We make web guides for paper, film and textile machines and sell them through dealers. We need an electric linear actuator that shifts a roll stand sideways, so that the running web stays in line.

1. Usable stroke of at least 100 mm, at 75 mm/s or more.
2. Rated thrust of 1,033 N. The stand runs on its own bearings; its load along the rod can equal the weight of 90 kg.
3. It runs from our controller: 24 V DC, 156 W continuous, with a three-phase motor driver that expects Hall signals. The controller's cables end in GX20 plugs: 3 pins for power, 5 for Hall signals, 4 for end limits.
4. Fully retracted, it fits a space 420 mm long, 145 mm wide and 215 mm high, with its two bolt rows no more than 370 mm apart.
5. Each end is held by two M10 bolts, 94 mm apart on the moving stand and 106 mm apart on the fixed frame. The line of thrust is 40 mm above both faces. The moving end must accept 8 degrees of misalignment.
6. Both ends of travel signal the controller. A fitter can set them on the machine with hand tools, from full stroke down to 50 mm.
7. No more than 9 kg, so that one person can fit it.
8. It makes small corrections all day, in dry halls with paper dust, lint and vibration.
9. A dealer can exchange it without unbolting its feet, and grease it without taking it apart.
10. 300 a year. This is a middle-priced product: cost matters, but so do calls to our dealers.
11. We have turning, milling, sheet-metal and welding shops, and suppliers for castings, extrusions, mouldings, gears, grinding and coatings.

# The design

## What the stand asks for

A load of 90 kg in line needs 90 x 9.81 = 883 N, within the rated 1,033 N. Wiper and guides add perhaps 90 N, so the screw must give 1,123 N. At 75 mm/s the rated thrust is 77 W at the rod. I size the structure for a motor peak of twice the rating, 2,066 N, in push and pull.

I take 120 mm of stroke. That lets the stand be bolted up 10 mm off centre either way and still travel 100 mm.

## Fitting a motor into 370 mm between bolt rows

| Choice | Taken | Rejected, and why |
|---|---|---|
| Motor position | Beside the screw: 336 mm between pivots, retracted | In line: the 101 mm motor replaces the 26 mm belt housing, giving over 410 mm |
| Link to the screw | Toothed belt, 12 to 42 teeth | Gear pair: even with the motor touching the tube (63 mm centres), the wheel's radius is 49 mm, and the mounting face is 40 mm below the axis |
| Screw | Ball screw 16 x 5 | Sliding screw: at about 0.4 overall efficiency the same motor gives some 560 N |
| Ratio | 3.5 | 3.0 gives 977 N, too little; 4.0 gives 68 mm/s, too slow |

The motor is a bought, housed brushless unit: 24 V, 110 W, 3,250 rpm, 0.32 N m, with Hall sensors. At 3,600 rpm the same power gives 0.29 N m and 1,033 N, of which drag leaves 943 N at the rod end, 90 N too little.

- Thrust: 0.32 x 3.5 x 0.81 x 2π / 0.005 = 1,140 N. The efficiency of 0.81 is an estimate.
- Speed: 3,250 / 60 / 3.5 x 5 = 77 mm/s.

The shafts are 89.3 mm apart, which suits a standard T5 belt 320 mm long. The belt pulls 0.32 / 0.00955 = 34 N, or 61 N at peak, over almost five teeth of the small pulley. With about 45 N of tension in each strand the motor shaft carries some 90 N, so the motor must be ordered for 110 N there.

## Carrying thrust from rod to rear pivot

A sealed double-row angular contact bearing, 3201, holds the screw both ways. Its static rating of about 5.6 kN is 2.7 times the peak thrust. It sits in a hollow bolt that screws into the body tube and clamps the motor plate between them. The seat is 15.7 mm deep and the bearing 15.9 mm wide, so the retainer bears on the ring. In push, six M3 screws hold that retainer: 2,066 / 6 = 344 N each, against some 550 N of clamp.

The thrust then passes through the motor plate, the belt housing and a steel rear eye. In pull, the eye's 5 mm flange is highly stressed: 1,033 N x 32.5 mm / 133 mm³ = 252 MPa at peak. C45 bar of this thickness yields at 305 MPa or more. Aluminium 6061-T6 is sure of only about 240 MPa, which is too little, so the eye is steel. For load that repeats all day its lug also needs a root fillet, not in the model yet, and a fatigue sum.

## Keeping the rod from turning

The screw puts 1.1 N m on the nut, 2.0 N m at peak. A 16 mm guide rod, 44.6 mm from the push rod, takes it as 46 N at peak in a bronze bush. A tie plate joins the two rods. Its seat for the guide rod has 0.45 mm of play and is bolted tight with the rod retracted, so the bush sets the alignment.

The push rod runs in a bronze gland. Two acetal rings on the nut carrier run in the tube, and a third ring steadies the screw's tip inside the hollow rod.

## End limits that a fitter can move

Collars on the guide rod work two roller switches. The front switch is fixed under the cover; the rear one rides on a ring on the tube. With the rod 15 mm out, the collars at 123 and 54 mm from the motor plate and the ring at 47 mm, travel is 21.5 mm further out and 15 mm back in, 36.5 mm in all. With collars and ring right back it is 120 mm. Rubber buffers lie 4 mm beyond the full stroke. Braking at rated torque should take about 1.6 mm without outside load. With the full 883 N pushing the rod on, the driver must brake at peak torque to stop within the 4 mm.

## Pieces for 300 a year

This volume doesn't repay casting tools. Plate, bar, tube and folded sheet do the work.

| Pieces | Material | Process and what it asks |
|---|---|---|
| Motor plate, belt housing, front block, tie plate | 6061-T6 | Milled, anodised; pockets cut from the front or back face |
| Brackets | 6061-T6 | Milled from bar; both ears reamed in line |
| Body tube, switch ring | 6061-T6 | Turned, milled, anodised |
| Bearing housing | 6061-T6 | Turned, drilled in a jig |
| Rear eye | C45 | Milled, blackened |
| Push rod, guide rod, pins | C45 | Turned, centreless ground; push rod hard chromed |
| Nut carrier, collars, plug, spacer, retainer, pulley flanges | 11SMnPb30 | Turned |
| Pulleys | 6061-T6 | Sawn from toothed bar, turned, broached |
| Gland | Phosphor bronze | Turned, slotted |
| Wear and tip rings; switch pad | Acetal | Turned; cut from sheet |
| Cover, hood | DC01, 1.2 mm | Cut, folded, powder coated |
| Nut bars | S235 | Cut from plate, tapped |
| Buffers | NBR | Cut from sheet |

Aluminium matters for mass. The motor plate's blank, 106 x 183 x 15 mm, weighs 0.8 kg; in steel it would weigh 2.3 kg, out of the 9 kg allowed for the whole unit.

Motor, ball screw, bearing, belt, bushes, wiper, rod end, switches, sockets and fasteners are bought.

## Wires past moving collars

The motor's three 1 mm² phase wires and five Hall wires run in one spiral wrap, the four switch wires in another. A clip in the motor plate holds the motor's loom above the collars. Both looms go over the plate through a notch and plug in under the hood, which carries the three GX20 sockets. With open sides the hood would let lint in to the contacts, so its folded cheeks lap 5 mm over the sides of motor plate and belt housing. The rear switch has a loop of spare wire, so its ring can be moved.

## Assembly and dealer service

1. Fit bearing and retainer to the motor plate, then screw, nut, carrier and push rod; screw on the tube.
2. Add the large pulley, switch ring, gland, front block, guide rod, collars and tie plate.
3. Fit the motor with its pulley, tension the belt by sliding the motor in its slots, and close the belt housing.
4. Add rear eye, cover, looms, hood, rod end and brackets.

To exchange a unit, the dealer first clamps the stand, whose load could set it moving, then unplugs the cables, removes a circlip at each end and draws both pins. A pin clear of its eye reaches 84 mm from the axis, beyond the 145 mm wide space, so the buyer must confirm an open side. The feet stay bolted. A flush nipple greases the nut with the rod fully retracted.

## Check against the brief

1. Stroke and speed: met, 120 mm against 100 and 77 mm/s against 75.
2. Thrust: 1,140 - 90 = 1,050 N at the rod end, but only if the efficiency reaches 0.81; to be tested. That is only 17 N to spare, so the test must measure the drag too. If it falls short, a more efficient motor is needed.
3. Supply: met at the rating only without the brake: the motor's 24 V x 6.5 A = 156 W leaves nothing for the brake's coil. The driver's current limit, to be set at 11.8 A for short times, holds the peak to 0.58 N m; the buyer has yet to say whether the controller gives that. The sockets match the plugs.
4. Space: met by the unit itself, 372 x 130 x 191 mm retracted, with 336 mm between bolt rows. The controller's plugs and cables aren't counted; behind the hood they have 41 mm to the rear foot's end and 48 mm of spare length, to be checked against the real plugs.
5. Mounting: met; bolts 94 and 106 mm apart, axis 40 mm up, and the ball end tilts at least 9 degrees in its bracket.
6. Limits: met, 120 mm down to 36.5 mm.
7. Mass: about 8 kg without the brake, an estimate; to be weighed. That leaves about 1 kg for the brake.
8. Duty, dust and vibration: to be tested. Wiper and vent filter protect the screw, and cheeks close the hood's sides. The loom notch and small reliefs at the hood's rear corners stay open, and have to be closed against lint. Screw and bearing life on short strokes has to be worked out.
9. Service: met if a side is open for the pins, with two catches: a switch ring set less than about 40 mm from the motor plate, as it is for the full stroke, covers or crowds the nipple and must be slid aside, then reset. The nipple also points 30 degrees downward, with only 55 mm along its axis to the plane of the feet, so over a closed mounting face the grease gun needs a short angled nozzle.
10. Volume: suits the processes chosen. Cost: not costed; due before release.
11. Shop and suppliers: met; every process is within their range.

Still open, except the last, which I accept:

- Holding the load without power is missed. A load can push the unpowered rod back and crush someone, so the motor needs a spring-applied brake. Without friction, the 90 kg load puts 883 x 0.005 / 2π / 3.5 = 0.20 N m on the motor shaft. The brake's size and place have to be worked out, and its feed settled with the buyer: the sockets have no free pin, and the motor takes all 156 W.
- Tie plate and collars close on the front block, so the machine's guard must cover them; to be agreed with the buyer.
- If the front switch fails on a shortened stroke, its collar meets the front block 6.5 mm past the trip point, with no buffer. One must be added.
- A drive that coasts into the front buffer at 77 mm/s may reach 3.2 kN, hardly below the retainer's estimated clamp of 3.3 kN. It needs more clamp, or a softer buffer.
- The motor's slots allow 3 mm each way, but with the cover on it can drop only 2.6 mm.

The model that follows doesn't have the brake yet, and its release waits for it and the other open points.

design.py (build123d, millimetres) builds the pieces and their assembly, and ends with product, the parts list, where each made piece names the folder of its shop programs. Its other words: bodies: what moves as one, the first standing still; joins: how the copies of a body hold; joints: a tree, each at 0 in the pose drawn; after: joints that move first; holds_by: the pair that keeps a setting, or hand, or load; lifted: off the floor for this move; stops: copies that meet at the end of a range; couples: gears, screws, belts and cables; followers: pushed along until they touch; cables: drawn only; order: each copy with the way it comes from, and how far; show: about six seconds of the product at work; stands: false if it is held, hung or bolted down; mounted: what a wall, door or bench holds; part_of: the larger machine; yearly: how many are made in a year; spec: the ratings, loads, sizes and flows of such a product; turn: leaves its place by turning; drives: what moves each axis; tools: tool points with their payload; unit: two parts of one bought reducer or screw; tolerances: datums, sizes and fits that matter, by piece. Part 1 of 2:

FILE: design.py
"""Web guide actuator: a 24 V brushless motor turns a ball screw through a 3.5:1 toothed belt and drives a guided push rod."""
import functools
import math

from build123d import *


# Lengths (_Y) run forward from the motor plate's front face; heights (_Z) and places (x, z) are from the screw's axis.
# A turned outline is a list of (diameter, length along the axis, chamfer at that corner).
AXIS_HEIGHT = 40
STROKE, DRAWN_OUT, OVERTRAVEL = 120, 15, 4
EDGE, CORNER, SHEET = 0.5, 1, 1.2
SLIP, PILOT_PLAY, PRESS, TIGHT = 0.04, 0.06, 0.04, 0.02
PITCH = {2: 0.4, 3: 0.5, 4: 0.7, 5: 0.8, 6: 1, 10: 1.5, 16: 2}
CLEAR = {2: 2.4, 3: 3.2, 4: 4.5, 6: 6.6, 10: 11}
FINE_PITCH, RELIEF = 1.5, 3
M6_HEAD_BORE, M6_HEAD_DEPTH, M3_SINK = 11, 6.5, 6.8

# Motor plate and belt housing
PLATE_W, PLATE_T, PLATE_BOTTOM_Z, PLATE_TOP_Z = 106, 15, -38, 145
NOTCH_W, NOTCH_DEPTH, NOTCH_R = 22, 12, 4.5
HOUSING_T, HOUSING_TOP_Z = 26, 113
HOUSING_SCREWS = [(x, z) for x in (-44, 44) for z in (-27, 99)]
TOP_HOLES_X, TOP_HOLES_BACK = (-44, 44), 9
DOWELS, DOWEL_D, DOWEL_L, DOWEL_DEPTH, DOWEL_DRILL = [(-44, 60), (44, 40)], 5, 16, 8.5, 4.8
CAVITY_DEPTH, CAVITY_LOW_R, CAVITY_HIGH_R = 23, 35.5, 19
M6_THREAD, M4_THREAD, M3_THREAD, SHORT_THREAD = 13, 8, 7.5, 5  # depths of blind threads

# Belt stage: T5, 320 long
MOTOR_Z, TENSION = 89.3, 3
BELT_PITCH, BELT_TEETH, BELT_W, BELT_BACK, BELT_CORD = 5, 64, 15, 1, 0.42
BELT_TOOTH = (2.65, 1.8, 1.2)  # root width, tip width, height
PULLEY_GAP = (3.1, 1.9, 1.4)  # mouth width, floor width, depth
SMALL_TEETH, LARGE_TEETH = 12, 42
SMALL_D, LARGE_D = (BELT_PITCH * teeth / math.pi - 2 * BELT_CORD for teeth in (SMALL_TEETH, LARGE_TEETH))
PULLEY_W, PULLEY_Y, PULLEY_BORE, SMALL_BORE = 16, -35.5, 10, 8
HUB_D, HUB_L, RIM_BORE, RIM_D, RIM_T = 15, 7, 15.2, 24, 1.5
LARGE_HUB_L, LARGE_RECESS_D = 11.5, 25
KEY_W, KEY_L, KEY_DEPTH, KEYWAY_TO = 3, 9, 1.8, 6.4  # DIN 6885 for a 10 mm shaft
SMALL_KEY_W, SMALL_KEY_L, SMALL_KEY_DEPTH, SMALL_KEYWAY_TO = 2, 14, 1.2, 5  # DIN 6885 for an 8 mm shaft
SMALL_SET_AT, SMALL_SET_L = PULLEY_W + 3.3, 4  # behind the motor plate, where a hex key reaches it once the belt housing is off
LARGE_SET_AT, LARGE_SET_R = LARGE_HUB_L / 2, 15
BELT_Y, HUB_END_Y = PULLEY_Y + PULLEY_W / 2, PULLEY_Y + PULLEY_W + HUB_L
NUT_BAR_W, NUT_BAR_T, NUT_POCKET_W, NUT_POCKET_DEPTH = 12, 6, 12.5, 8.5

# Motor: bought complete, with its bearings, Hall sensors and leads
MOTOR_D, MOTOR_L, CAP_L, CAP_EDGE_R, DIMPLE_D, DIMPLE_DEPTH = 76, 101, 15, 1.5, 12, 0.5
FLANGE_T, FLANGE_R, FLANGE_PITCH, STUD_R, STUD_D = 6, 5, 62, 31.5, 4
GROMMET_Y, GROMMET_D, LOCK_WASHER_T = 93.5, 10, 1.6
PILOT_D, PILOT_L, SHAFT_D, SHAFT_PLAY, SHAFT_INSIDE, GROMMET_L = 40, 3, 10, 0.1, 20, 9
CAP_Y = MOTOR_L - CAP_L
MOTOR_SCREWS = [(x * FLANGE_PITCH / 2, MOTOR_Z + z * FLANGE_PITCH / 2) for x in (-1, 1) for z in (-1, 1)]

# Ball screw 16 x 5 and its fixed bearing
SCREW_D, LEAD, SCREW_END_Y, TIP_D, TIP_RING_L = 16, 5, 179, 10, 8
THRUST_BEARING, SPACER_T, NIP = (12, 32, 15.9), 2, 0.2  # the outer ring stands out by NIP, so that the retainer clamps even the narrowest ring of ISO 492; its screws take 0.4 N m and thread locker
SEAT_D, SEAT_FLANGE_D, SEAT_FLANGE_T, SEAT_LIP_T, SEAT_LIP_D, SEAT_SPANNER_R = 46, 68, 3, 2, 27, 28
RETAINER_D, RETAINER_T, RETAINER_SCREW_R, RETAINER_SCREWS = 48, 3.5, 19, 6
NUT_D, NUT_L, NOSE_D, NOSE_L, SPANNER_PIN_D, SPANNER_PIN_AT, GREASE_HOLE_D = 32.5, 30, 26, 12, 4, 16.5, 2
CARRIER_D, CARRIER_T, WEAR_RING, WEAR_RINGS_AT = 38.5, 1.5, (36.8, 39.9, 6), (5.5, 21.5)
BUFFER = (33, 39, 6)  # 90 Shore A
TIP_CLIP_Y = SCREW_END_Y + TIP_RING_L + 0.3
SHOULDER_Y = THRUST_BEARING[2] - PLATE_T
LIP_Y = SHOULDER_Y + SEAT_LIP_T

# Body tube, front block, rods and tie plate
TUBE_D, BLOCK_Y, BLOCK_T, BLOCK_X, BLOCK_Z = 50, 185, 30, (-52, 38), (-37.5, 47.5)
BLOCK_STEP_X = -14.5  # left of this the block stands a sheet higher, flush with the cover
TUBE_BORE, TUBE_THREAD, TUBE_SPIGOT_D, TUBE_RECESS, TUBE_MOUTH_L = 40, 45, 49, 8, 16
GLAND_L, GLAND_PILOT_D, GLAND_PILOT_L, WIPER, DRIVE_SLOT_W, DRIVE_SLOT_DEPTH = 14, 41, 4, (32, 40, 4), 3, 2
GREASE_Y, GREASE_ANGLE, NIPPLE_D, NIPPLE_SINK = 28, 150, 6, 8.4  # low on the left, over the ball nut of the retracted rod
BREATHER_D, BREATHER_T, BREATHER_AT, BREATHER_SEAT, VENT_D = 8, 2.5, 140, (8.1, 3), 5
ROD_D, ROD_END_Y = 32, 252
ROD_BORE, PLUG_L = 20, 22
CARRIER_Y = LIP_Y + BUFFER[2] + OVERTRAVEL + DRAWN_OUT
ROD_Y = BLOCK_Y - GLAND_L - BUFFER[2] - OVERTRAVEL - STROKE + DRAWN_OUT
NUT_Y = ROD_Y - CARRIER_T - NUT_L
CARRIER_AT = CARRIER_Y - NUT_Y  # the nut's tail stands out of the carrier, and enters the rear buffer
ROD_L, TUBE_L = ROD_END_Y - ROD_Y, BLOCK_Y + TUBE_RECESS
TIE_Y, TIE_T, TIE_X, TIE_Z = 223, 16, (-52, 33), (-34, 46)
GUIDE, GUIDE_D, GUIDE_WASHER = (-31, 32), 16, (10.5, 20, 2)
GUIDE_RECESS, GUIDE_THREAD, GUIDE_BUSH, GUIDE_CLIP_AT, GUIDE_CLIP_T, GUIDE_GROOVE_D = 3, 18, (16, 20, 25), 2.5, 1, 14.5
GUIDE_SEAT_D = GUIDE_D + 0.4  # the guide rod floats in the tie plate, and is bolted tight where its bush has put it
GUIDE_POCKET, GUIDE_POCKET_DEPTH = [(*GUIDE, 13.5), (-45, GUIDE[1], 6)], 6.5  # (x, z, radius): room in the motor plate for the rod's end, the last collar and its screw
TIE_CLAMP_Z, BLOCK_CLAMP_Z = -26, -30
SLIT_W, CLAMP_HEAD_X, CLAMP_THREAD_X = 2, -14, 18

# Limit collars and switches
COLLAR_D, COLLAR_NOSE_D, COLLAR_W, COLLAR_LAND, COLLAR_FLAT = 28, 23, 8, 1.5, 12
COLLARS_Y = (123, 80, 54)  # middles, as set; the first and the last work the switches, the one between is a spare
COLLAR_SCREWS_L = (8, 8, 6)
SWITCH_X, SWITCH_PITCH, SWITCH_L, SWITCH_H, SWITCH_T, SWITCH_BASE = -0.5, 9.5, 19.8, 10.2, 6.4, 2.9
FRONT_SWITCH_Y, ROLLER_AT, ROLLER_D, LEVER_HINGE = 136.5, (-19, 8.4), 4.8, (-8.5, -7.5)
PAD_T, PAD_HOLE, TERMINAL_PITCH, TERMINAL_L = 8, 3.6, 8, 3.5
TRIP = 8  # a collar this far past its switch has lifted the roller the 3 mm that trip it, and goes on to lift it 4.6
FULL_STROKE_Y = [FRONT_SWITCH_Y + TRIP + DRAWN_OUT - STROKE - COLLAR_W * k for k in range(3)]  # middles, set for the whole stroke
# The rear switch rides on a ring on the body tube. It is set so that the last collar trips it OVERTRAVEL before the buffer,
# and goes back with the collars for the whole stroke; a collar set further back shortens the retract stroke.
RING_BORE, RING_D, RING_W, RING_FLAT, RING_SCREW_D, RING_SCREW_L, REAR_SWITCH_X = TUBE_D + 0.2, 59, 16, 29, 5, 6, -0.2
RING_GROOVE_W, RING_GROOVE_DEPTH = RING_SCREW_D + 0.2, 1.5  # in the tube: it keeps the ring upright and ends its travel
REAR_SWITCH_Y, *RING_ENDS_Y = (collar - DRAWN_OUT + TRIP for collar in (COLLARS_Y[2], FULL_STROKE_Y[2], COLLARS_Y[1] - COLLAR_W))
GUIDE_Y = FULL_STROKE_Y[2] - COLLAR_W / 2 - GUIDE_CLIP_T - GUIDE_CLIP_AT
GUIDE_L = TIE_Y - TIE_T + GUIDE_RECESS - GUIDE_Y
SWITCH_Z = BLOCK_Z[1] - PAD_T - SWITCH_T / 2
SWITCH_HOLES = (-SWITCH_PITCH / 2, SWITCH_PITCH / 2)
SWITCH_SCREWS = [(SWITCH_X, FRONT_SWITCH_Y + hole) for hole in SWITCH_HOLES]

# Folded covers and sockets
COVER_LEFT_X, COVER_LOW_Z, COVER_CORNER_R, COVER_SCREW = -12.5, -1, 1.5, (1, 174)
TAB_END_X, TAB_TOP_Z, TAB_SCREW, TAB_RELIEF = 52, 20, (46.5, 11), (3.5, 2)
COVER_TOP_Y, COVER_CUT_Z, COVER_CUT_R = 33, 36, 3  # under the motor the top stops short of the plate, so that no loom is threaded through the cover
# The M4 screws of cover and hood clamp only a sheet: a spring lock washer keeps each tight, and a plain washer under it spares the paint.
COVER_WASHER = (4.3, 9, 0.8)  # ISO 7089
COVER_LOCK_WASHER, COVER_SCREW_L = (4.1, 7, 1.2), 10  # DIN 7980, pressed flat under the head; 6.8 of thread lies in the aluminium
DRAWN_COLLAR = (2.8, 0.8)  # of the M2 threads
HOOD_W, HOOD_L, HOOD_LIP, HOOD_SCREWS_X = 106, 42, 10, (-33, 33)
CHEEK_GAP, CHEEK_LAP = 0.5, 5  # the hood's cheeks lap over the sides of motor plate and belt housing, and keep lint out
HOOD_FRONT_Y, HOOD_FRONT_H, HOOD_NOTCH_W, HOOD_NOTCH_Y = 0.7, 12, 26, -1  # the front flange, and the gap in it for the looms
SOCKET_D, SOCKET_HOLE, SOCKET_PITCH, SOCKET_Z = 20, 20.4, 37.5, 129.6
SOCKET_BODY_L, CUP_L, CUP_R = 5.5, 3.5, 4.5
# In-line connectors under the hood, with two rows of contacts at 3 mm pitch
WAY_PITCH, MOTOR_WAYS, SWITCH_WAYS, CONNECTOR_H, PLUG_BODY_L, PLUG_NOSE_L, RECEPTACLE_L = 3, 8, 4, 8, 7, 7, 17
CONNECTOR_X, CONNECTOR_Y = 21, -24

# Pivots and brackets; the feet take M10 bolts
FRONT_PIN_Y, REAR_PIN_Y, PIN_D, PIN_L = 286, -65, 16, 73
FOOT_W, EAR_R, EAR_GAP, EARS_W, EAR_ROOT_Z, FOOT_SLOT_W = 36, 16, 22, 62, -20, 11
FRONT_FOOT = dict(length=120, thick=16, pitch=94, slot=14)
REAR_FOOT = dict(length=130, thick=12, pitch=106, slot=19)
CLIP_GROOVE_D, CLIP_GROOVE_W, CLIP_T, CLIP_PLAY = 15.2, 1.1, 1, 0.3  # DIN 471 for a 16 mm shaft
EYE_D, EYE_W, BALL_D, BALL_W, SHANK_L = 34, 16, 27, 21, 58
LUG_FLANGE, LUG_CORNER_R, LUG_PILOT_D, LUG_PILOT_L, LUG_BUSH = (100, 2 * EAR_R, 5), 3, 20, 2.5, (16, 20, 20)
LUG_SCREWS = [(x, z) for x in (-43, 43) for z in (-9, 9)]
BACK_Y = -PLATE_T - HOUSING_T
LUG_H = BACK_Y - REAR_PIN_Y


def ring(bore, outside, length, edge=0.0):
    """The outside and inside outline of a plain ring."""
    return [(outside, 0, edge), (outside, length, edge)], [(bore, 0, edge), (bore, length, edge)]


def threaded_mouth(d, bore, depth, edge=EDGE):
    """The inside outline of a fine thread with its relief, down to a shoulder."""
    return [(d, 0), (d, depth - RELIEF), (d + 0.4, depth - RELIEF), (d + 0.4, depth), (bore, depth, edge)]


def from_far_end(outline, length):
    return [(d, length - z, *edge) for d, z, *edge in reversed(outline)]


def groove(d, groove_d, start, width):
    return [(d, start), (groove_d, start), (groove_d, start + width), (d, start + width)]


# Turned outlines: outside, inside
BEARING_HOUSING = (
    [(SEAT_FLANGE_D, NIP - PLATE_T, EDGE), (SEAT_FLANGE_D, SEAT_FLANGE_T - PLATE_T, EDGE), (SEAT_D - SLIP, SEAT_FLANGE_T - PLATE_T),
     (SEAT_D - SLIP, -TUBE_RECESS - 0.5, EDGE), (TUBE_THREAD - 2.4, -TUBE_RECESS - 0.5), (TUBE_THREAD - 2.4, RELIEF - TUBE_RECESS),
     (TUBE_THREAD, RELIEF - TUBE_RECESS), (TUBE_THREAD, LIP_Y, 1)],
    [(THRUST_BEARING[1], NIP - PLATE_T, EDGE), (THRUST_BEARING[1], SHOULDER_Y), (SEAT_LIP_D, SHOULDER_Y), (SEAT_LIP_D, LIP_Y)])
RETAINER = ring(SEAT_LIP_D, RETAINER_D, RETAINER_T, 0.3)
SPACER = ring(THRUST_BEARING[0] + 0.1, 17.5, SPACER_T)
GLAND_THREAD_L, REGISTER_END = GLAND_L - GLAND_PILOT_L, GLAND_L + BUFFER[2]  # the register centres the gland, and gives its buffer room to bulge
GLAND_MOUTH = threaded_mouth(TUBE_THREAD, GLAND_PILOT_D, GLAND_THREAD_L, 0.3) + [(GLAND_PILOT_D, REGISTER_END), (TUBE_BORE, REGISTER_END + 1)]
BODY_TUBE = (
    [(TUBE_SPIGOT_D - SLIP, 0, EDGE), (TUBE_SPIGOT_D - SLIP, TUBE_RECESS + 1), (TUBE_D, TUBE_RECESS + 1),
     (TUBE_D, TUBE_L - BLOCK_T), (TUBE_SPIGOT_D - SLIP, TUBE_L - BLOCK_T), (TUBE_SPIGOT_D - SLIP, TUBE_L, EDGE)],
    threaded_mouth(TUBE_THREAD, TUBE_BORE, TUBE_MOUTH_L) + from_far_end(GLAND_MOUTH, TUBE_L))
GLAND = ([(GLAND_PILOT_D - PILOT_PLAY, 0, EDGE), (GLAND_PILOT_D - PILOT_PLAY, GLAND_PILOT_L), (TUBE_THREAD, GLAND_PILOT_L, 1), (TUBE_THREAD, GLAND_L, 1)],
         [(ROD_D, 0, EDGE), (ROD_D, GLAND_L - WIPER[2], 0.3), (WIPER[1], GLAND_L - WIPER[2]), (WIPER[1], GLAND_L, 0.3)])
WEAR_GROOVES = [corner for start in WEAR_RINGS_AT for corner in groove(CARRIER_D, WEAR_RING[0], start, WEAR_RING[2] + 0.1)]
NUT_CARRIER = ([(CARRIER_D, CARRIER_AT, 0.3), *WEAR_GROOVES, (CARRIER_D, NUT_L + CARRIER_T, EDGE)],
               [(NUT_D + 0.1, CARRIER_AT, 0.3), (NUT_D + 0.1, NUT_L), (NOSE_D + 0.5, NUT_L), (NOSE_D + 0.5, NUT_L + CARRIER_T)])
SWITCH_RING = ring(RING_BORE, RING_D, RING_W, EDGE)
PUSH_ROD = ([(ROD_D - 2 * SLIP, 0, EDGE), (ROD_D - 2 * SLIP, ROD_L, 1)],  # 32 f7 once it is chromed
            threaded_mouth(NOSE_D, ROD_BORE, NOSE_L + RELIEF + 1) + from_far_end(threaded_mouth(NOSE_D, ROD_BORE, PLUG_L), ROD_L))
ROD_PLUG = ([(NOSE_D, 0, 1), (NOSE_D, PLUG_L, 1)], [(16, 0), (16, PLUG_L)])
TIP_RING = ring(TIP_D, ROD_BORE - 0.3, TIP_RING_L, 0.3)
GUIDE_ROD = ([(GUIDE_D - 0.05, 0, 0.3), *groove(GUIDE_D - 0.05, GUIDE_GROOVE_D, GUIDE_CLIP_AT - 0.1, GUIDE_CLIP_T + 0.1), (GUIDE_D - 0.05, GUIDE_L, EDGE)], [])
COLLAR = ([(COLLAR_D, 0), (COLLAR_D, COLLAR_LAND), (COLLAR_NOSE_D, COLLAR_W)], [(GUIDE_D, 0), (GUIDE_D, COLLAR_W, 0.3)])
PIN_END = [(PIN_D - SLIP, 0, 1), *groove(PIN_D - SLIP, CLIP_GROOVE_D, (PIN_L - EARS_W) / 2 - CLIP_GROOVE_W - CLIP_PLAY, CLIP_GROOVE_W)]
PIVOT_PIN = (PIN_END + from_far_end(PIN_END, PIN_L), [])
LARGE_PULLEY = ([(LARGE_D, 0, 0.3), (LARGE_D, PULLEY_W, 0.3)],
                [(PULLEY_BORE, 0, 0.3), (PULLEY_BORE, LARGE_HUB_L, 0.3), (LARGE_RECESS_D, LARGE_HUB_L), (LARGE_RECESS_D, PULLEY_W, EDGE)])
SMALL_PULLEY = ([(RIM_BORE + PRESS, -RIM_T, 0.3), (RIM_BORE + PRESS, 0), (SMALL_D, 0), (SMALL_D, PULLEY_W), (RIM_BORE + PRESS, PULLEY_W),
                 (RIM_BORE + PRESS, PULLEY_W + RIM_T + 0.5), (HUB_D, PULLEY_W + RIM_T + 1), (HUB_D, PULLEY_W + HUB_L, EDGE)],
                [(SMALL_BORE, -RIM_T, 0.3), (SMALL_BORE, PULLEY_W + HUB_L, 0.3)])
PULLEY_FLANGE = ([(RIM_D, 0), (RIM_D, RIM_T - 0.5), (SMALL_D + 0.5, RIM_T)], [(RIM_BORE, 0), (RIM_BORE, RIM_T, 0.3)])

# Middle lines of the two wire bundles, (x, y, z): from the motor cap, and from the switches, to the notch in the motor plate
WRAP_D, WRAP_T, WRAP_PITCH, WRAP_GAP = 9, 1.1, 12, 1
TIE_AT, TIE_BITE, STRAP_W, STRAP_T = -30, 0.2, 3.6, 1
TIED_D = WRAP_D - 2 * TIE_BITE
# A clip in the motor plate keeps the motor's loom clear of the collars, and leaves the motor room to slide
LOOM_X, LOOM_Y, LOOM_Z = 8, 25, MOTOR_Z - TENSION - MOTOR_D / 2 - STRAP_T - TIED_D / 2
LOOM_CLIP_W, LOOM_CLIP_MOUTH, LOOM_FOOT_L, LOOM_HOLE_D, LOOM_HOLE_DEPTH = 7, 7.5, 10, 4.8, 11
MOTOR_ROUTE = [(GROMMET_L - MOTOR_D / 2, GROMMET_Y, MOTOR_Z), (-34, GROMMET_Y, MOTOR_Z), (-40, GROMMET_Y - 0.2, MOTOR_Z), (-48.5, 86, 87.5), (-51.5, 73, 81), (-51, 57, 73),
               (-47.5, 41, 66), (-40, 29.5, 60), (-28, LOOM_Y, 54.5), (-15, LOOM_Y, 48.3), (LOOM_X, LOOM_Y, LOOM_Z), (21, LOOM_Y, 46), (32, LOOM_Y, 54), (41, 25.5, 66),
               (47, 26.5, 80), (47.5, 28.5, 95), (43, 30, 110), (33, 29.5, 123), (19.5, 26, 132), (7, 18.5, 137), (-2.5, 8, 139), (-5.3, -4, 139), (-5.3, -12, 139)]
SWITCH_ROUTE = [(27, 12, 41), (35, 12, 45), (45, 13, 56), (51, 16, 76), (51.5, 19, 97), (46, 20.5, 113), (35, 20, 126), (22, 16, 135), (10, 7.5, 139), (5.3, -4, 139), (5.3, -12, 139)]
WRAPS = {"motor": (23, -1), "switch": (0, -1)}  # from and to, along their bundle; negative from its far end
PHASE_WIRE, HALL_WIRE, SWITCH_WIRE = 2.2, 1.4, 2  # over the insulation: 1, 0.25 and 0.5 mm2
LANE_X, LANE_Z, LANE_END_Y = 17, SWITCH_Z - 2, 26  # where the switches' wires run back under the cover
SLACK_X, SLACK_Y, SLACK_Z = 32, REAR_SWITCH_Y + 24, 29  # the rear switch's wires lie in a loop, so that its ring can be set from end to end


# ---------------------------------------------------------------- sketches and features that several pieces use

def chamfered(points):
    """A closed outline of (diameter, z, chamfer) as plain (radius, z) corners."""
    corners, out = [Vector(p[0] / 2, p[1]) for p in points], []
    for k, (here, point) in enumerate(zip(corners, points)):
        neighbours = (corners[k - 1], corners[(k + 1) % len(points)])
        out += [here + (other - here).normalized() * point[2] for other in neighbours] if any(point[2:]) else [here]
    return [(p.X, p.Y) for p in out]


def half_section(outside, inside):
    inside = inside or [(0, outside[0][1]), (0, outside[-1][1])]
    with BuildSketch(Plane.XZ) as section:
        Polygon(*chamfered(outside + inside[::-1]), align=None)
    return section.sketch


def turned(outside, inside):
    with BuildPart() as piece:
        revolve(half_section(outside, inside), Axis.Z)
    return piece.part


def slab(xs, ys, thick):
    """A plate with chamfered corners and edges, from z = 0 up."""
    with BuildPart() as plate:
        with BuildSketch() as outline:
            with Locations((sum(xs) / 2, sum(ys) / 2)):
                Rectangle(xs[1] - xs[0], ys[1] - ys[0])
            chamfer(outline.vertices(), CORNER)
        extrude(amount=thick)
        chamfer(plate.edges().filter_by(Plane.XY), EDGE)
    return plate.part


def sink(places, way, outline):
    """Cuts a hole of that outline, (diameter, depth), at each place of the piece being built."""
    for place in places:
        plane = Plane(place, z_dir=way)
        revolve(plane.location * half_section(outline, [(0, 0)] + [(0, outline[-1][1])] * bool(outline[-1][0])), Axis(place, way), mode=Mode.SUBTRACT)


def bore(d, depth, far_edge=0.0):
    """The outline of a flat-bottomed or through hole with a lead-in."""
    return [(d + 2 * EDGE, 0), (d, EDGE), (d, depth - far_edge)] + [(d + 2 * far_edge, depth)] * bool(far_edge)


def drill_depth(d, thread):
    return thread + 2.5 * PITCH[d]


def tapped(d, thread):
    """The outline of a blind tapped hole, with its drilled run-on and point."""
    core, depth = d - PITCH[d], drill_depth(d, thread)
    return [(d, 0), (d, thread), (core, thread), (core, depth), (0, depth + 0.3 * core)]


def dowel_hole(d):
    return bore(d, DOWEL_DEPTH) + [(DOWEL_DRILL, DOWEL_DEPTH), (DOWEL_DRILL, DOWEL_DEPTH + 1), (0, DOWEL_DEPTH + 1 + 0.3 * DOWEL_DRILL)]


def level(places, z):
    return [(x, y, z) for x, y in places]


def circle_of(radius, count=4, start=45):
    return [(radius * math.cos(a), radius * math.sin(a)) for a in (math.radians(start + 360 * k / count) for k in range(count))]


def teardrop(large_r, small_r, apart):
    """An arc about the origin and a smaller one on the y axis, joined by their tangents."""
    lean = math.asin((large_r - small_r) / apart)
    low, high = ([(side * r * math.cos(lean), y + r * math.sin(lean)) for side in (-1, 1)] for r, y in ((large_r, 0), (small_r, apart)))
    with BuildSketch() as outline:
        with BuildLine():
            ThreePointArc(low[0], (0, -large_r), low[1])
            Line(low[1], high[1])
            ThreePointArc(high[1], (0, apart + small_r), high[0])
            Line(high[0], low[0])
        make_face()
    return outline.sketch


def belt_outline(low_r, high_r):
    return teardrop(low_r, high_r, MOTOR_Z)


def gap_corners(outside):
    """One tooth gap of a T5 pulley, on the x axis, from rim to rim."""
    mouth, floor, depth = PULLEY_GAP
    rim = math.sqrt(outside ** 2 - mouth ** 2) / 2
    return [(rim, -mouth / 2), (outside / 2 - depth, -floor / 2), (outside / 2 - depth, floor / 2), (rim, mouth / 2)]


def tooth_gaps(teeth, outside):
    with BuildSketch() as gaps:
        with PolarLocations(0, teeth, 90):
            Polygon((outside, 0), *gap_corners(outside)[::-1], align=None)
    return gaps.sketch


def slit_clamp(xs, bottom, screw_z, thick):
    """Slits the piece being built from its bore down, with an M6 screw across the slit."""
    with Locations((0, bottom / 2, thick / 2)):
        Box(SLIT_W, -bottom, thick, mode=Mode.SUBTRACT)
    head = CLAMP_HEAD_X - xs[0]
    sink([(xs[0], screw_z, thick / 2)], (1, 0, 0), [(M6_HEAD_BORE, 0), (M6_HEAD_BORE, head), (CLEAR[6], head), (CLEAR[6], -xs[0])])
    plain = xs[1] - CLAMP_THREAD_X
    sink([(xs[1], screw_z, thick / 2)], (-1, 0, 0), [(CLEAR[6], 0), (CLEAR[6], plain), (6, plain), (6, xs[1])])


def folded_strip(plane, inner, outer):
    """The section of a folded sheet, from the corners of its two faces."""
    with BuildSketch(plane) as section:
        with BuildLine():
            FilletPolyline(*inner, radius=SHEET)
            FilletPolyline(*outer, radius=2 * SHEET)
            Line(inner[0], outer[0])
            Line(inner[-1], outer[-1])
        make_face()
    return section.sketch


UP, DOWN = (0, 0, 1), (0, 0, -1)
ON_BASE = (Align.CENTER, Align.CENTER, Align.MIN)


# ---------------------------------------------------------------- frame: plates have their front face at z = 0 and y up

def make_motor_plate():
    with BuildPart() as plate:
        add(slab((-PLATE_W / 2, PLATE_W / 2), (PLATE_BOTTOM_Z, PLATE_TOP_Z), PLATE_T))
        with BuildSketch():
            with Locations((0, PLATE_TOP_Z)):
                RectangleRounded(NOTCH_W, 2 * NOTCH_DEPTH, NOTCH_R)
            with Locations((0, MOTOR_Z)):  # the motor slides to tension the belt
                SlotCenterToCenter(2 * TENSION, PILOT_D, rotation=90)
            with Locations(*MOTOR_SCREWS):
                SlotCenterToCenter(2 * TENSION, CLEAR[6], rotation=90)
        extrude(amount=PLATE_T, mode=Mode.SUBTRACT)
        with BuildSketch(Plane.XY.offset(PLATE_T)):
            with Locations((-FLANGE_PITCH / 2, MOTOR_Z), (FLANGE_PITCH / 2, MOTOR_Z)):
                SlotCenterToCenter(FLANGE_PITCH + 2 * TENSION, NUT_POCKET_W, rotation=90)
        extrude(amount=-NUT_POCKET_DEPTH, mode=Mode.SUBTRACT)
        (rod_x, _, rod_r), (head_x, _, head_r) = GUIDE_POCKET
        with BuildSketch():
            with Locations(GUIDE):
                add(teardrop(rod_r, head_r, rod_x - head_x), rotation=90)
        extrude(amount=GUIDE_POCKET_DEPTH, dir=UP, mode=Mode.SUBTRACT)
        sink([(0, 0, 0)], UP, bore(TUBE_SPIGOT_D, TUBE_RECESS))
        sink([(0, 0, PLATE_T)], DOWN, bore(SEAT_FLANGE_D + 1, SEAT_FLANGE_T))
        sink([(0, 0, PLATE_T - SEAT_FLANGE_T)], DOWN, bore(SEAT_D, PLATE_T))
        sink(level(HOUSING_SCREWS, 0), UP, [(M6_HEAD_BORE, 0), (M6_HEAD_BORE, M6_HEAD_DEPTH), (CLEAR[6], M6_HEAD_DEPTH), (CLEAR[6], PLATE_T)])
        sink(level(DOWELS, PLATE_T), DOWN, dowel_hole(DOWEL_D - TIGHT))
        sink(level([TAB_SCREW], 0), UP, tapped(4, M4_THREAD))
        sink([(LOOM_X, LOOM_Z, 0)], UP, bore(LOOM_HOLE_D, LOOM_HOLE_DEPTH) + [(0, LOOM_HOLE_DEPTH + 0.3 * LOOM_HOLE_D)])
        sink([(x, PLATE_TOP_Z, PLATE_T / 2) for x in HOOD_SCREWS_X], (0, -1, 0), tapped(4, M4_THREAD))
    return plate.part


def make_belt_housing():
    with BuildPart() as housing:
        add(slab((-PLATE_W / 2, PLATE_W / 2), (PLATE_BOTTOM_Z, HOUSING_TOP_Z), HOUSING_T))
        extrude(belt_outline(CAVITY_LOW_R, CAVITY_HIGH_R), CAVITY_DEPTH, dir=UP, mode=Mode.SUBTRACT)
        sink(level(HOUSING_SCREWS, 0), UP, tapped(6, M6_THREAD))
        sink(level(DOWELS, 0), UP, dowel_hole(DOWEL_D + TIGHT))
        sink([(0, 0, HOUSING_T)], DOWN, bore(LUG_PILOT_D, HOUSING_T))
        sink(level(LUG_SCREWS, HOUSING_T), DOWN, tapped(6, M6_THREAD))
        sink([(x, HOUSING_TOP_Z, TOP_HOLES_BACK) for x in TOP_HOLES_X], (0, -1, 0), tapped(4, SHORT_THREAD))
    return housing.part


def make_front_block():
    right, (bottom, seat) = BLOCK_X[1], BLOCK_Z
    with BuildPart() as block:
        add(slab(BLOCK_X, (bottom, seat + SHEET), BLOCK_T))
        with BuildSketch():  # the cover's seat
            Polygon((BLOCK_STEP_X, seat), (right - CORNER, seat), (right, seat - CORNER), (right, seat + SHEET), (BLOCK_STEP_X, seat + SHEET), align=None)
        extrude(amount=BLOCK_T, mode=Mode.SUBTRACT)
        sink([(0, 0, 0)], UP, bore(TUBE_SPIGOT_D, BLOCK_T, 0.3))
        sink(level([GUIDE], 0), UP, bore(GUIDE_BUSH[1], GUIDE_BUSH[2]) + [(GUIDE_D + 1, GUIDE_BUSH[2]), (GUIDE_D + 1, BLOCK_T)])
        slit_clamp(BLOCK_X, BLOCK_Z[0], BLOCK_CLAMP_Z, BLOCK_T)
        sink([(COVER_SCREW[0], BLOCK_Z[1], BLOCK_Y - COVER_SCREW[1])], (0, -1, 0), tapped(4, M4_THREAD))
    return block.part


def make_tie_plate():
    with BuildPart() as plate:
        add(slab(TIE_X, TIE_Z, TIE_T))
        sink([(0, 0, 0)], UP, bore(ROD_D, TIE_T, EDGE))
        sink(level([GUIDE], TIE_T), DOWN, bore(GUIDE_SEAT_D, GUIDE_RECESS) + [(CLEAR[10], GUIDE_RECESS), (CLEAR[10], TIE_T)])
        slit_clamp(TIE_X, TIE_Z[0], TIE_CLAMP_Z, TIE_T)
    return plate.part


def retainer_screws():
    return circle_of(RETAINER_SCREW_R, RETAINER_SCREWS, 0)


def make_bearing_housing():
    """A hollow bolt: a pin spanner screws it into the body tube, and the two clamp the motor plate between them."""
    with BuildPart() as housing:
        revolve(half_section(*BEARING_HOUSING), Axis.Z)
        with Locations(*circle_of(SEAT_SPANNER_R)):
            Hole(CLEAR[SPANNER_PIN_D] / 2)
        sink(level(retainer_screws(), NIP - PLATE_T), UP, tapped(3, M3_THREAD))
    return housing.part


def make_bearing_retainer():
    with BuildPart() as retainer:
        revolve(half_section(*RETAINER), Axis.Z)
        sink(level(retainer_screws(), RETAINER_T), DOWN, [(M3_SINK, 0), (CLEAR[3], (M3_SINK - CLEAR[3]) / 2), (CLEAR[3], RETAINER_T)])
    return retainer.part


def grease_port():
    """The mouth of the grease port on the body tube, and the way in."""
    (x, y), = circle_of(1, 1, GREASE_ANGLE)
    return (x * TUBE_D / 2, y * TUBE_D / 2, GREASE_Y + TUBE_RECESS), (-x, -y, 0)


def make_body_tube():
    """The air that the rod displaces passes through a filter in the wall."""
    (seat_d, seat_depth), (port, inward) = BREATHER_SEAT, grease_port()
    with BuildPart() as tube:
        revolve(half_section(*BODY_TUBE), Axis.Z)
        sink([(0, TUBE_D / 2, BREATHER_AT)], (0, -1, 0), [(seat_d, 0), (seat_d, seat_depth), (VENT_D, seat_depth), (VENT_D, TUBE_D / 2)])
        sink([port], inward, [(NIPPLE_SINK, 0), (NIPPLE_D, (NIPPLE_SINK - NIPPLE_D) / 2), (NIPPLE_D, TUBE_D / 2)])
        with BuildSketch(Plane.YZ.offset(-TUBE_D / 2)):
            with Locations((0, sum(RING_ENDS_Y) / 2 + TUBE_RECESS)):
                SlotCenterToCenter(RING_ENDS_Y[1] - RING_ENDS_Y[0], RING_GROOVE_W, rotation=90)
        extrude(amount=RING_GROOVE_DEPTH, mode=Mode.SUBTRACT)
    return tube.part


def make_grease_nipple():
    """Flush, so that the switch ring slides over it; the tube's skin is z = 0."""
    # its ball and spring are left out
    sunk = 0.4
    return turned([(NIPPLE_D + TIGHT, -4.5, 0.3), (NIPPLE_D + TIGHT, (NIPPLE_D + TIGHT - NIPPLE_SINK) / 2), (NIPPLE_SINK - 2 * sunk, -sunk)],
                  [(GREASE_HOLE_D, -4.5), (GREASE_HOLE_D, -2), (5, -sunk)])


def make_switch_ring():
    with BuildPart() as carrier:
        revolve(half_section(*SWITCH_RING), Axis.Z)
        split(bisect_by=Plane.XZ.offset(-RING_FLAT))
        sink([(REAR_SWITCH_X, RING_FLAT, RING_W / 2 + hole) for hole in SWITCH_HOLES], (0, -1, 0), [(2, 0), (2, RING_FLAT)])
        sink([(-RING_D / 2, 0, RING_W / 2)], (1, 0, 0), [(RING_SCREW_D, 0), (RING_SCREW_D, RING_D / 2)])
    return carrier.part


def slotted(outlines):
    """A threaded sleeve with a slot across its end for a face spanner."""
    d, length = outlines[0][-1][:2]
    with BuildPart() as sleeve:
        revolve(half_section(*outlines), Axis.Z)
        with Locations((0, 0, length - DRIVE_SLOT_DEPTH)):
            Box(d + 2, DRIVE_SLOT_W, DRIVE_SLOT_DEPTH, align=ON_BASE, mode=Mode.SUBTRACT)
    return sleeve.part


def make_gland():
    return slotted(GLAND)


def make_buffer():
    return turned(*ring(*BUFFER))


def make_wiper():
    """As sold: its seat and the rod squeeze it by an eighth."""
    rod, seat, width = WIPER
    return turned(ring(rod, seat + 0.2, width, EDGE)[0], [(rod + 2, 0), (rod + 2, 1.5), (rod - 1, width - 0.5), (rod - 1, width)])


def make_nut_bar():
    with BuildPart() as bar:
        with BuildSketch():
            SlotCenterToCenter(FLANGE_PITCH, NUT_BAR_W, rotation=90)
        extrude(amount=NUT_BAR_T)
        with GridLocations(0, FLANGE_PITCH, 1, 2):
            Hole(6 / 2)
    return bar.part


# ---------------------------------------------------------------- covers, with their origin on the screw's axis at the motor plate

def make_body_cover():
    side, top = BLOCK_X[1], BLOCK_Z[1]
    with BuildPart() as cover:
        extrude(folded_strip(Plane.XZ, [(COVER_LEFT_X, top), (side, top), (side, COVER_LOW_Z)],
                             [(COVER_LEFT_X, top + SHEET), (side + SHEET, top + SHEET), (side + SHEET, COVER_LOW_Z)]), BLOCK_Y, dir=(0, 1, 0))
        fillet(cover.edges().filter_by(Axis.Z).group_by(Axis.X)[0].sort_by(Axis.Y)[-1], COVER_CORNER_R)
        with Locations((side, 0, COVER_LOW_Z)):
            Box(SHEET, TAB_RELIEF[0], TAB_TOP_Z + TAB_RELIEF[1] - COVER_LOW_Z, align=Align.MIN, mode=Mode.SUBTRACT)
        extrude(folded_strip(Plane.XY.offset(COVER_LOW_Z), [(side + SHEET, TAB_RELIEF[0]), (side + SHEET, SHEET), (TAB_END_X, SHEET)],
                             [(side, TAB_RELIEF[0]), (side, 0), (TAB_END_X, 0)]), TAB_TOP_Z - COVER_LOW_Z, dir=UP)
        with BuildSketch(Plane.YZ.offset(COVER_LEFT_X)):
            with Locations((0, top)):
                RectangleRounded(2 * COVER_TOP_Y, 2 * (top - COVER_CUT_Z), COVER_CUT_R)
        extrude(amount=TAB_END_X - COVER_LEFT_X, mode=Mode.SUBTRACT)
        with Locations(*level(SWITCH_SCREWS, top - DRAWN_COLLAR[1])):
            Cylinder(DRAWN_COLLAR[0] / 2, DRAWN_COLLAR[1], align=ON_BASE)
        with BuildSketch(Plane.XY.offset(COVER_CUT_Z)):
            with Locations(COVER_SCREW):
                Circle(CLEAR[4] / 2)
            with Locations(*SWITCH_SCREWS):
                Circle(2 / 2)
        extrude(amount=top, mode=Mode.SUBTRACT)
        sink([(TAB_SCREW[0], 0, TAB_SCREW[1])], (0, 1, 0), [(CLEAR[4], 0), (CLEAR[4], SHEET)])
    return cover.part


def make_socket_hood():
    back, lip, front, top = SHEET - HOOD_L, HOOD_LIP - HOOD_L, HOOD_FRONT_Y, PLATE_TOP_Z
    edge = top + SHEET - HOOD_FRONT_H
    with BuildPart() as hood:
        extrude(folded_strip(Plane.YZ, [(front, edge), (front, top), (back, top), (back, HOUSING_TOP_Z + SHEET), (lip, HOUSING_TOP_Z + SHEET)],
                             [(front + SHEET, edge), (front + SHEET, top + SHEET), (-HOOD_L, top + SHEET), (-HOOD_L, HOUSING_TOP_Z), (lip, HOUSING_TOP_Z)]), HOOD_W / 2, both=True)
        with Locations((0, HOOD_NOTCH_Y, edge)):
            Box(HOOD_NOTCH_W, HOOD_FRONT_H, HOOD_FRONT_H, align=(Align.CENTER, Align.MIN, Align.MIN), mode=Mode.SUBTRACT)
        side, low, bend = HOOD_W / 2 + CHEEK_GAP, HOUSING_TOP_Z - CHEEK_LAP, back + SHEET
        with Locations((-side, -HOOD_L, top - SHEET), (side, -HOOD_L, top - SHEET)):  # room for the cheeks' bends, with their reliefs
            Box(2 * SHEET, HOOD_L - PLATE_T + CHEEK_LAP + SHEET, 3 * SHEET, align=(Align.CENTER, Align.MIN, Align.MIN), mode=Mode.SUBTRACT)
        for way in (-1, 1):
            inner = [(way * x, z) for x, z in ((side - 3 * SHEET, top), (side, top), (side, low))]
            outer = [(way * x, z) for x, z in ((side - 3 * SHEET, top + SHEET), (side + SHEET, top + SHEET), (side + SHEET, low))]
            extrude(folded_strip(Plane.XZ.offset(-bend), inner, outer), CHEEK_LAP - PLATE_T - bend, dir=(0, 1, 0))
            with Locations((way * (side + SHEET / 2), -HOOD_L, low)):  # below its bend the cheek also laps over the back's edge
                Box(SHEET, HOOD_L + bend, top - 2 * SHEET - low, align=(Align.CENTER, Align.MIN, Align.MIN))
        sink([(x, -PLATE_T / 2, PLATE_TOP_Z) for x in HOOD_SCREWS_X], UP, [(CLEAR[4], 0), (CLEAR[4], SHEET)])
        # panel holes for GX20 sockets
        sink([(k * SOCKET_PITCH, -HOOD_L, SOCKET_Z) for k in (-1, 0, 1)], (0, 1, 0), [(SOCKET_HOLE, 0), (SOCKET_HOLE, SHEET)])
    return hood.part


def make_switch_pad():
    with BuildPart() as pad:
        with BuildSketch():
            RectangleRounded(SWITCH_H, SWITCH_L, CORNER)
            with GridLocations(0, SWITCH_PITCH, 1, 2):
                Circle(PAD_HOLE / 2, mode=Mode.SUBTRACT)
        extrude(amount=PAD_T)
    return pad.part


# ---------------------------------------------------------------- rods

def make_push_rod():
    return turned(*PUSH_ROD)


def make_rod_plug():
    return slotted(ROD_PLUG)


def make_nut_carrier():
    """Grease runs round it between the two wear rings, and through the cross hole into the ball nut.
    A pin spanner holds the nut through that hole while the push rod is screwed on."""
    with BuildPart() as carrier:
        revolve(half_section(*NUT_CARRIER), Axis.Z)
        sink([(CARRIER_D / 2, 0, SPANNER_PIN_AT)], (-1, 0, 0), [(CLEAR[SPANNER_PIN_D], 0), (CLEAR[SPANNER_PIN_D], CARRIER_D / 2)])
    return carrier.part


def make_wear_ring():
    """Split, so that it opens over the carrier; the gap also lets air past."""
    with BuildPart() as wear:
        revolve(half_section(*ring(*WEAR_RING)), Axis.Z)
        with Locations((WEAR_RING[1] / 2, 0)):
            Box(WEAR_RING[2], DRIVE_SLOT_W, WEAR_RING[2], align=ON_BASE, mode=Mode.SUBTRACT)
    return wear.part


def make_tip_ring():
    return turned(*TIP_RING)


def make_guide_rod():
    with BuildPart() as rod:
        revolve(half_section(*GUIDE_ROD), Axis.Z)
        sink([(0, 0, GUIDE_L)], DOWN, tapped(10, GUIDE_THREAD))
    return rod.part


def make_limit_collar():
    with BuildPart() as collar:
        revolve(half_section(*COLLAR), Axis.Z)
        split(bisect_by=Plane.YZ.offset(-COLLAR_FLAT))
        sink([(-COLLAR_FLAT, 0, COLLAR_W / 2)], (1, 0, 0), [(4, 0), (4, COLLAR_FLAT)])
    return collar.part


# ---------------------------------------------------------------- pivots

def ear_flank():
    """Where an ear's sloping flank leaves the foot's edge, and where it meets the round top: (y, z) about the pin."""
    angle = math.atan2(EAR_ROOT_Z, FOOT_W / 2) + math.acos(EAR_R / math.hypot(EAR_ROOT_Z, FOOT_W / 2))
    return (FOOT_W / 2, EAR_ROOT_Z), (EAR_R * math.cos(angle), EAR_R * math.sin(angle))


def bracket(length, thick, pitch, slot):
    (root_y, root_z), (top_y, top_z) = ear_flank()
    foot_top = thick - AXIS_HEIGHT
    with BuildPart() as clevis:
        with BuildSketch(Plane.YZ):
            with BuildLine():
                Polyline((-top_y, top_z), (-root_y, root_z), (-root_y, foot_top), (root_y, foot_top), (root_y, root_z), (top_y, top_z))
                ThreePointArc((top_y, top_z), (0, EAR_R), (-top_y, top_z))
            make_face()
        extrude(amount=EARS_W / 2, both=True)
        Box(EAR_GAP, FOOT_W, 2 * AXIS_HEIGHT, mode=Mode.SUBTRACT)
        with BuildSketch(Plane.XY.offset(-AXIS_HEIGHT)):
            RectangleRounded(length, FOOT_W, CORNER)
            with GridLocations(pitch, 0, 2, 1):
                SlotOverall(slot, FOOT_SLOT_W, mode=Mode.SUBTRACT)
        extrude(amount=thick)
        sink([(EARS_W / 2, 0, 0)], (-1, 0, 0), bore(PIN_D, EARS_W))
    return clevis.part


def make_front_bracket():
    return bracket(**FRONT_FOOT)


def make_rear_bracket():
    return bracket(**REAR_FOOT)


def make_rear_eye():
    with BuildPart() as eye:
        with BuildSketch():
            RectangleRounded(*LUG_FLANGE[:2], LUG_CORNER_R)
            with Locations(*LUG_SCREWS):
                Circle(CLEAR[6] / 2, mode=Mode.SUBTRACT)
        extrude(amount=LUG_FLANGE[2])
        with BuildSketch(Plane.YZ):
            Rectangle(2 * EAR_R, LUG_H, align=(Align.CENTER, Align.MIN))
            with Locations((0, LUG_H)):
                Circle(EAR_R)
        extrude(amount=BALL_W / 2, both=True)
        revolve(half_section([(LUG_PILOT_D - 0.05, -LUG_PILOT_L, EDGE), (LUG_PILOT_D - 0.05, 0)], []), Axis.Z)
        sink([(BALL_W / 2, 0, LUG_H)], (-1, 0, 0), bore(LUG_BUSH[1], BALL_W))
    return eye.part


def make_pivot_pin():
    """It floats between its circlips, and can be drawn while the bracket is bolted down."""
    return turned(*PIVOT_PIN)

def make_rod_end():
    """The pin's axis is x, the shank points to -z."""
    with BuildPart() as end:
        with BuildSketch():
            with BuildLine():
                rim = ThreePointArc((-EYE_W / 2, EYE_D / 2 - 1.2), (0, EYE_D / 2), (EYE_W / 2, EYE_D / 2 - 1.2))
                Polyline(rim @ 1, (EYE_W / 2, 0), (-EYE_W / 2, 0), rim @ 0)
            make_face()
        revolve(axis=Axis.X)
        revolve(half_section([(16, -SHANK_L, 1), (16, -25.5), (14, -24), (14, -21), (15.6, -17), (15.6, -12)], []), Axis.Z)
        Sphere(BALL_D / 2 + 0.02, rotation=(0, 90, 0), mode=Mode.SUBTRACT)
        with Locations(Rot(130, 0, 0) * Pos(0, 0, EYE_D / 2 - 2)):  # flush grease nipple
            Cylinder(2.8, 2.4, align=ON_BASE)
            with Locations((0, 0, 1.2)):
                Cone(0.6, 1.8, 1.2, align=ON_BASE, mode=Mode.SUBTRACT)
    return end.part


def make_rod_end_ball():
    with BuildPart() as ball:
        Sphere(BALL_D / 2)
        Box(BALL_D, BALL_D, BALL_W, mode=Mode.INTERSECT)
        Hole(PIN_D / 2)
    return ball.part


# ---------------------------------------------------------------- screw and belt stage

def make_ball_screw():
    # the ball track is left off the screw and its nut
    seat_end = PULLEY_Y + LARGE_HUB_L
    with BuildPart() as screw:
        revolve(half_section([(PULLEY_BORE - 0.02, PULLEY_Y, 0.3), (PULLEY_BORE - 0.02, seat_end), (THRUST_BEARING[0], seat_end, 0.3), (THRUST_BEARING[0], SHOULDER_Y),
                              (SCREW_D, SHOULDER_Y), (SCREW_D, SCREW_END_Y, EDGE), (TIP_D - SLIP, SCREW_END_Y),
                              *groove(TIP_D - SLIP, 8, TIP_CLIP_Y, 1.05), (TIP_D - SLIP, TIP_CLIP_Y + 3, EDGE)], []), Axis.Z)
        with BuildSketch(Plane.YZ.offset(PULLEY_BORE / 2)):
            with Locations((0, PULLEY_Y + LARGE_SET_AT)):
                SlotOverall(KEY_L, KEY_W, rotation=90)
        extrude(amount=-KEY_DEPTH, mode=Mode.SUBTRACT)
    return screw.part


def make_ball_nut():
    with BuildPart() as nut:
        revolve(half_section([(NUT_D, 0, EDGE), (NUT_D, NUT_L, EDGE), (NOSE_D, NUT_L), (NOSE_D, NUT_L + NOSE_L, 1)],
                             [(SCREW_D + 0.1, 0), (SCREW_D + 0.1, NUT_L + NOSE_L)]), Axis.Z)
        with BuildSketch(*[Plane((x, y, 9 + 6 * k), x_dir=UP, z_dir=(x, y, 0)) for k, (x, y) in enumerate(circle_of(NUT_D / 2, 3))]):
            SlotOverall(12, 7, rotation=45)  # the three ball return inserts lie just under the skin
        extrude(amount=-1.5, mode=Mode.SUBTRACT)
        sink([(NUT_D / 2, 0, SPANNER_PIN_AT)], (-1, 0, 0), [(SPANNER_PIN_D, 0), (SPANNER_PIN_D, 2.5), (GREASE_HOLE_D, 2.5), (GREASE_HOLE_D, NUT_D / 2)])
    return nut.part


def make_bearing_spacer():
    return turned(*SPACER)


def parallel_key(width, length):
    with BuildPart() as key:
        with BuildSketch(Plane.YZ):
            SlotOverall(length, width, rotation=90)
        extrude(amount=width)
    return key.part


def make_large_pulley():
    with BuildPart() as pulley:
        revolve(half_section(*LARGE_PULLEY), Axis.Z)
        extrude(tooth_gaps(LARGE_TEETH, LARGE_D), PULLEY_W, dir=UP, mode=Mode.SUBTRACT)
        Box(KEYWAY_TO, KEY_W, LARGE_HUB_L, align=(Align.MIN, Align.CENTER, Align.MIN), mode=Mode.SUBTRACT)  # DIN 6885
        plain = LARGE_D / 2 - LARGE_SET_R
        sink([(0, LARGE_D / 2, LARGE_SET_AT)], (0, -1, 0), [(CLEAR[4], 0), (CLEAR[4], plain), (4, plain), (4, LARGE_D / 2)])
    return pulley.part


def make_small_pulley():
    with BuildPart() as pulley:
        revolve(half_section(*SMALL_PULLEY), Axis.Z)
        extrude(tooth_gaps(SMALL_TEETH, SMALL_D), PULLEY_W, dir=UP, mode=Mode.SUBTRACT)
        with Locations((0, 0, -RIM_T)):
            Box(SMALL_KEYWAY_TO, SMALL_KEY_W, RIM_T + PULLEY_W + HUB_L, align=(Align.MIN, Align.CENTER, Align.MIN), mode=Mode.SUBTRACT)
        sink([(0, -HUB_D / 2, SMALL_SET_AT)], (0, 1, 0), [(3, 0), (3, HUB_D / 2)])
    return pulley.part


def make_pulley_flange():
    return turned(*PULLEY_FLANGE)


def belt_tooth_places():
    """A place for each tooth on the belt's inner face, with x pointing outward; the one for k = 0 lies under the large pulley."""
    low, high = LARGE_D / 2 + BELT_CORD, SMALL_D / 2 + BELT_CORD
    wrap = math.pi / 2 + math.asin((low - high) / MOTOR_Z)
    span = MOTOR_Z * math.sin(wrap)
    step = 2 * (low * wrap + span + high * (math.pi - wrap)) / BELT_TEETH
    places = []
    for k in range(1 - BELT_TEETH // 2, BELT_TEETH // 2 + 1):
        side, past = math.copysign(1, k), abs(k) * step - low * wrap
        if past < span:
            places.append(Rot(0, 0, side * math.degrees(wrap + min(past, 0) / low) - 90) * Pos(LARGE_D / 2, side * max(past, 0)))
        else:
            places.append(Pos(0, MOTOR_Z) * Rot(0, 0, side * math.degrees(wrap + (past - span) / high) - 90) * Pos(SMALL_D / 2, 0))
    return places


def make_belt():
    root, tip, height = BELT_TOOTH
    with BuildPart() as belt:
        with BuildSketch():
            add(belt_outline(LARGE_D / 2 + BELT_BACK, SMALL_D / 2 + BELT_BACK))
            add(belt_outline(LARGE_D / 2, SMALL_D / 2), mode=Mode.SUBTRACT)
            with Locations(*belt_tooth_places()):
                Polygon((0.1, -root / 2), (0.1, root / 2), (-height, tip / 2), (-height, -tip / 2), align=None)
        extrude(amount=BELT_W / 2, both=True)
    return belt.part


# ---------------------------------------------------------------- the bought motor: z runs along its shaft from the motor plate
# Only its outside is drawn: stator, rotor, bearings and Hall sensors count with the barrel

def make_motor_flange():
    with BuildPart() as flange:
        with BuildSketch():
            RectangleRounded(MOTOR_D, MOTOR_D, FLANGE_R)
            with GridLocations(FLANGE_PITCH, FLANGE_PITCH, 2, 2):
                Circle(CLEAR[6] / 2, mode=Mode.SUBTRACT)
        extrude(amount=FLANGE_T)
        revolve(half_section([(PILOT_D - 0.1, -PILOT_L, EDGE), (PILOT_D - 0.1, 0)], []), Axis.Z)
        Hole(SHAFT_D / 2 + SHAFT_PLAY)
    return flange.part


def make_motor_barrel():
    with BuildPart() as barrel:
        revolve(half_section([(MOTOR_D, FLANGE_T, 0.3), (MOTOR_D, CAP_Y, 0.3)], []), Axis.Z)
        Cylinder(SHAFT_D / 2 + SHAFT_PLAY, SHAFT_INSIDE + SHAFT_PLAY, align=ON_BASE, mode=Mode.SUBTRACT)
    return barrel.part


def make_motor_cap():
    with BuildPart() as cap:
        revolve(half_section([(MOTOR_D, CAP_Y, 0.3), (MOTOR_D, MOTOR_L)], []), Axis.Z)
        fillet(cap.edges().sort_by(Axis.Z)[-1], CAP_EDGE_R)
        with BuildSketch(Plane.XY.offset(MOTOR_L)):
            Circle(DIMPLE_D / 2)
            with Locations(*circle_of(STUD_R)):  # the ends of its tie studs
                Circle(STUD_D / 2)
        extrude(amount=-DIMPLE_DEPTH, mode=Mode.SUBTRACT)
        sink([(-MOTOR_D / 2, 0, GROMMET_Y)], (1, 0, 0), [(GROMMET_D, 0), (GROMMET_D, GROMMET_L)])
    return cap.part


def make_motor_shaft():
    """The small pulley sits against its shoulder."""
    with BuildPart() as shaft:
        revolve(half_section([(SMALL_BORE - 0.02, PULLEY_Y - RIM_T, EDGE), (SMALL_BORE - 0.02, HUB_END_Y), (SHAFT_D, HUB_END_Y, 0.2), (SHAFT_D, SHAFT_INSIDE)], []), Axis.Z)
        with BuildSketch(Plane.YZ.offset(SMALL_BORE / 2)):
            with Locations((0, BELT_Y)):
                SlotOverall(SMALL_KEY_L, SMALL_KEY_W, rotation=90)
        extrude(amount=-SMALL_KEY_DEPTH, mode=Mode.SUBTRACT)
    return shaft.part


def make_grommet():
    return turned([(GROMMET_D, -GROMMET_L), (GROMMET_D, 0), (GROMMET_D + 4, 0), (GROMMET_D + 4, 2.5, 0.8)], [(7.5, -GROMMET_L), (7.5, 2.5, 1.5)])


# ---------------------------------------------------------------- switches, sockets and harness

def make_switch():
    """Its origin lies between the two screws; the lever is on the -x side."""
    with BuildPart() as switch:
        with BuildSketch():
            with Locations((SWITCH_BASE - SWITCH_H / 2, 0)):
                Rectangle(SWITCH_H, SWITCH_L)
            with Locations(LEVER_HINGE):
                Rectangle(3.6, 4)
            with GridLocations(0, SWITCH_PITCH, 1, 2):
                Circle(CLEAR[2] / 2, mode=Mode.SUBTRACT)
        extrude(amount=SWITCH_T / 2, both=True)
        with Locations(LEVER_HINGE):
            Box(3.6, 4, 4.2, mode=Mode.SUBTRACT)
            Cylinder(0.5, SWITCH_T)
        with Locations((SWITCH_BASE - SWITCH_H, -2)):  # plunger
            Box(2, 2, 3)
        with Locations((SWITCH_BASE + TERMINAL_L / 2, 0)):
            with GridLocations(0, TERMINAL_PITCH, 1, 3):
                Box(TERMINAL_L, 0.5, 3)
    return switch.part


def make_switch_lever():
    knee = (ROLLER_AT[0] + 3.8, ROLLER_AT[1] + 1.9)
    with BuildPart() as lever:
        with BuildSketch():
            Polygon(LEVER_HINGE, (LEVER_HINGE[0] + 0.5, LEVER_HINGE[1]), (knee[0] + 0.5, knee[1]), knee, align=None)
            Polygon(knee, (ROLLER_AT[0], knee[1]), (ROLLER_AT[0], knee[1] - 3.8), (knee[0] + 1.6, knee[1] - 3.8), align=None)
            with Locations(ROLLER_AT):
                Circle(1.9)
            with Locations(LEVER_HINGE):
                Circle(1.1)
                Circle(0.55, mode=Mode.SUBTRACT)
        extrude(amount=2, both=True)
        with Locations(ROLLER_AT):
            Cylinder(ROLLER_D / 2, 3.2)
            Cylinder(0.9, 4.8)
    return lever.part


def socket(pins, outside):
    """A round panel socket: the panel's outer face is z = 0, the solder cups point to -z."""
    mouth = outside[-1][1]
    with BuildPart() as shell:
        revolve(half_section([(SOCKET_D, -SOCKET_BODY_L, EDGE), (SOCKET_D, 0), *outside], [(0, -SOCKET_BODY_L), (0, -2), (16.5, -2), (16.5, mouth, EDGE)]), Axis.Z)
        with Locations(*level(circle_of(CUP_R, pins, 90), -SOCKET_BODY_L - CUP_L)):
            Cylinder(1.2, SOCKET_BODY_L + CUP_L + 4, align=ON_BASE)
        with Locations((0, 8, -2)):  # key
            Box(2, 1.6, mouth + 1, align=ON_BASE)
    return shell.part


def threaded_barrel():
    """The ridged barrel that takes the plug's coupling nut."""
    return [(SOCKET_D + 2, 0), (SOCKET_D + 2, 1)] + [(SOCKET_D - 1 + k % 2, 1 + 0.9 * k) for k in range(7)]


def make_power_socket():
    return socket(3, threaded_barrel())


def make_limit_socket():
    return socket(4, threaded_barrel())


def make_hall_socket():
    return socket(5, [(32, 0), (32, 1.5, EDGE), (23, 1.5), (23, 7, 1)])


def connector_section(ways, inset=0.0):
    """A connector's outline; inside it, one cut corner is the key."""
    with BuildSketch() as section:
        Rectangle(WAY_PITCH * ways / 2 + 2 - 2 * inset, CONNECTOR_H - 2 * inset)
        if inset:
            chamfer(section.vertices().sort_by(Axis((0, 0, 0), (1, 1, 0)))[-1], 1.5)
    return section.sketch
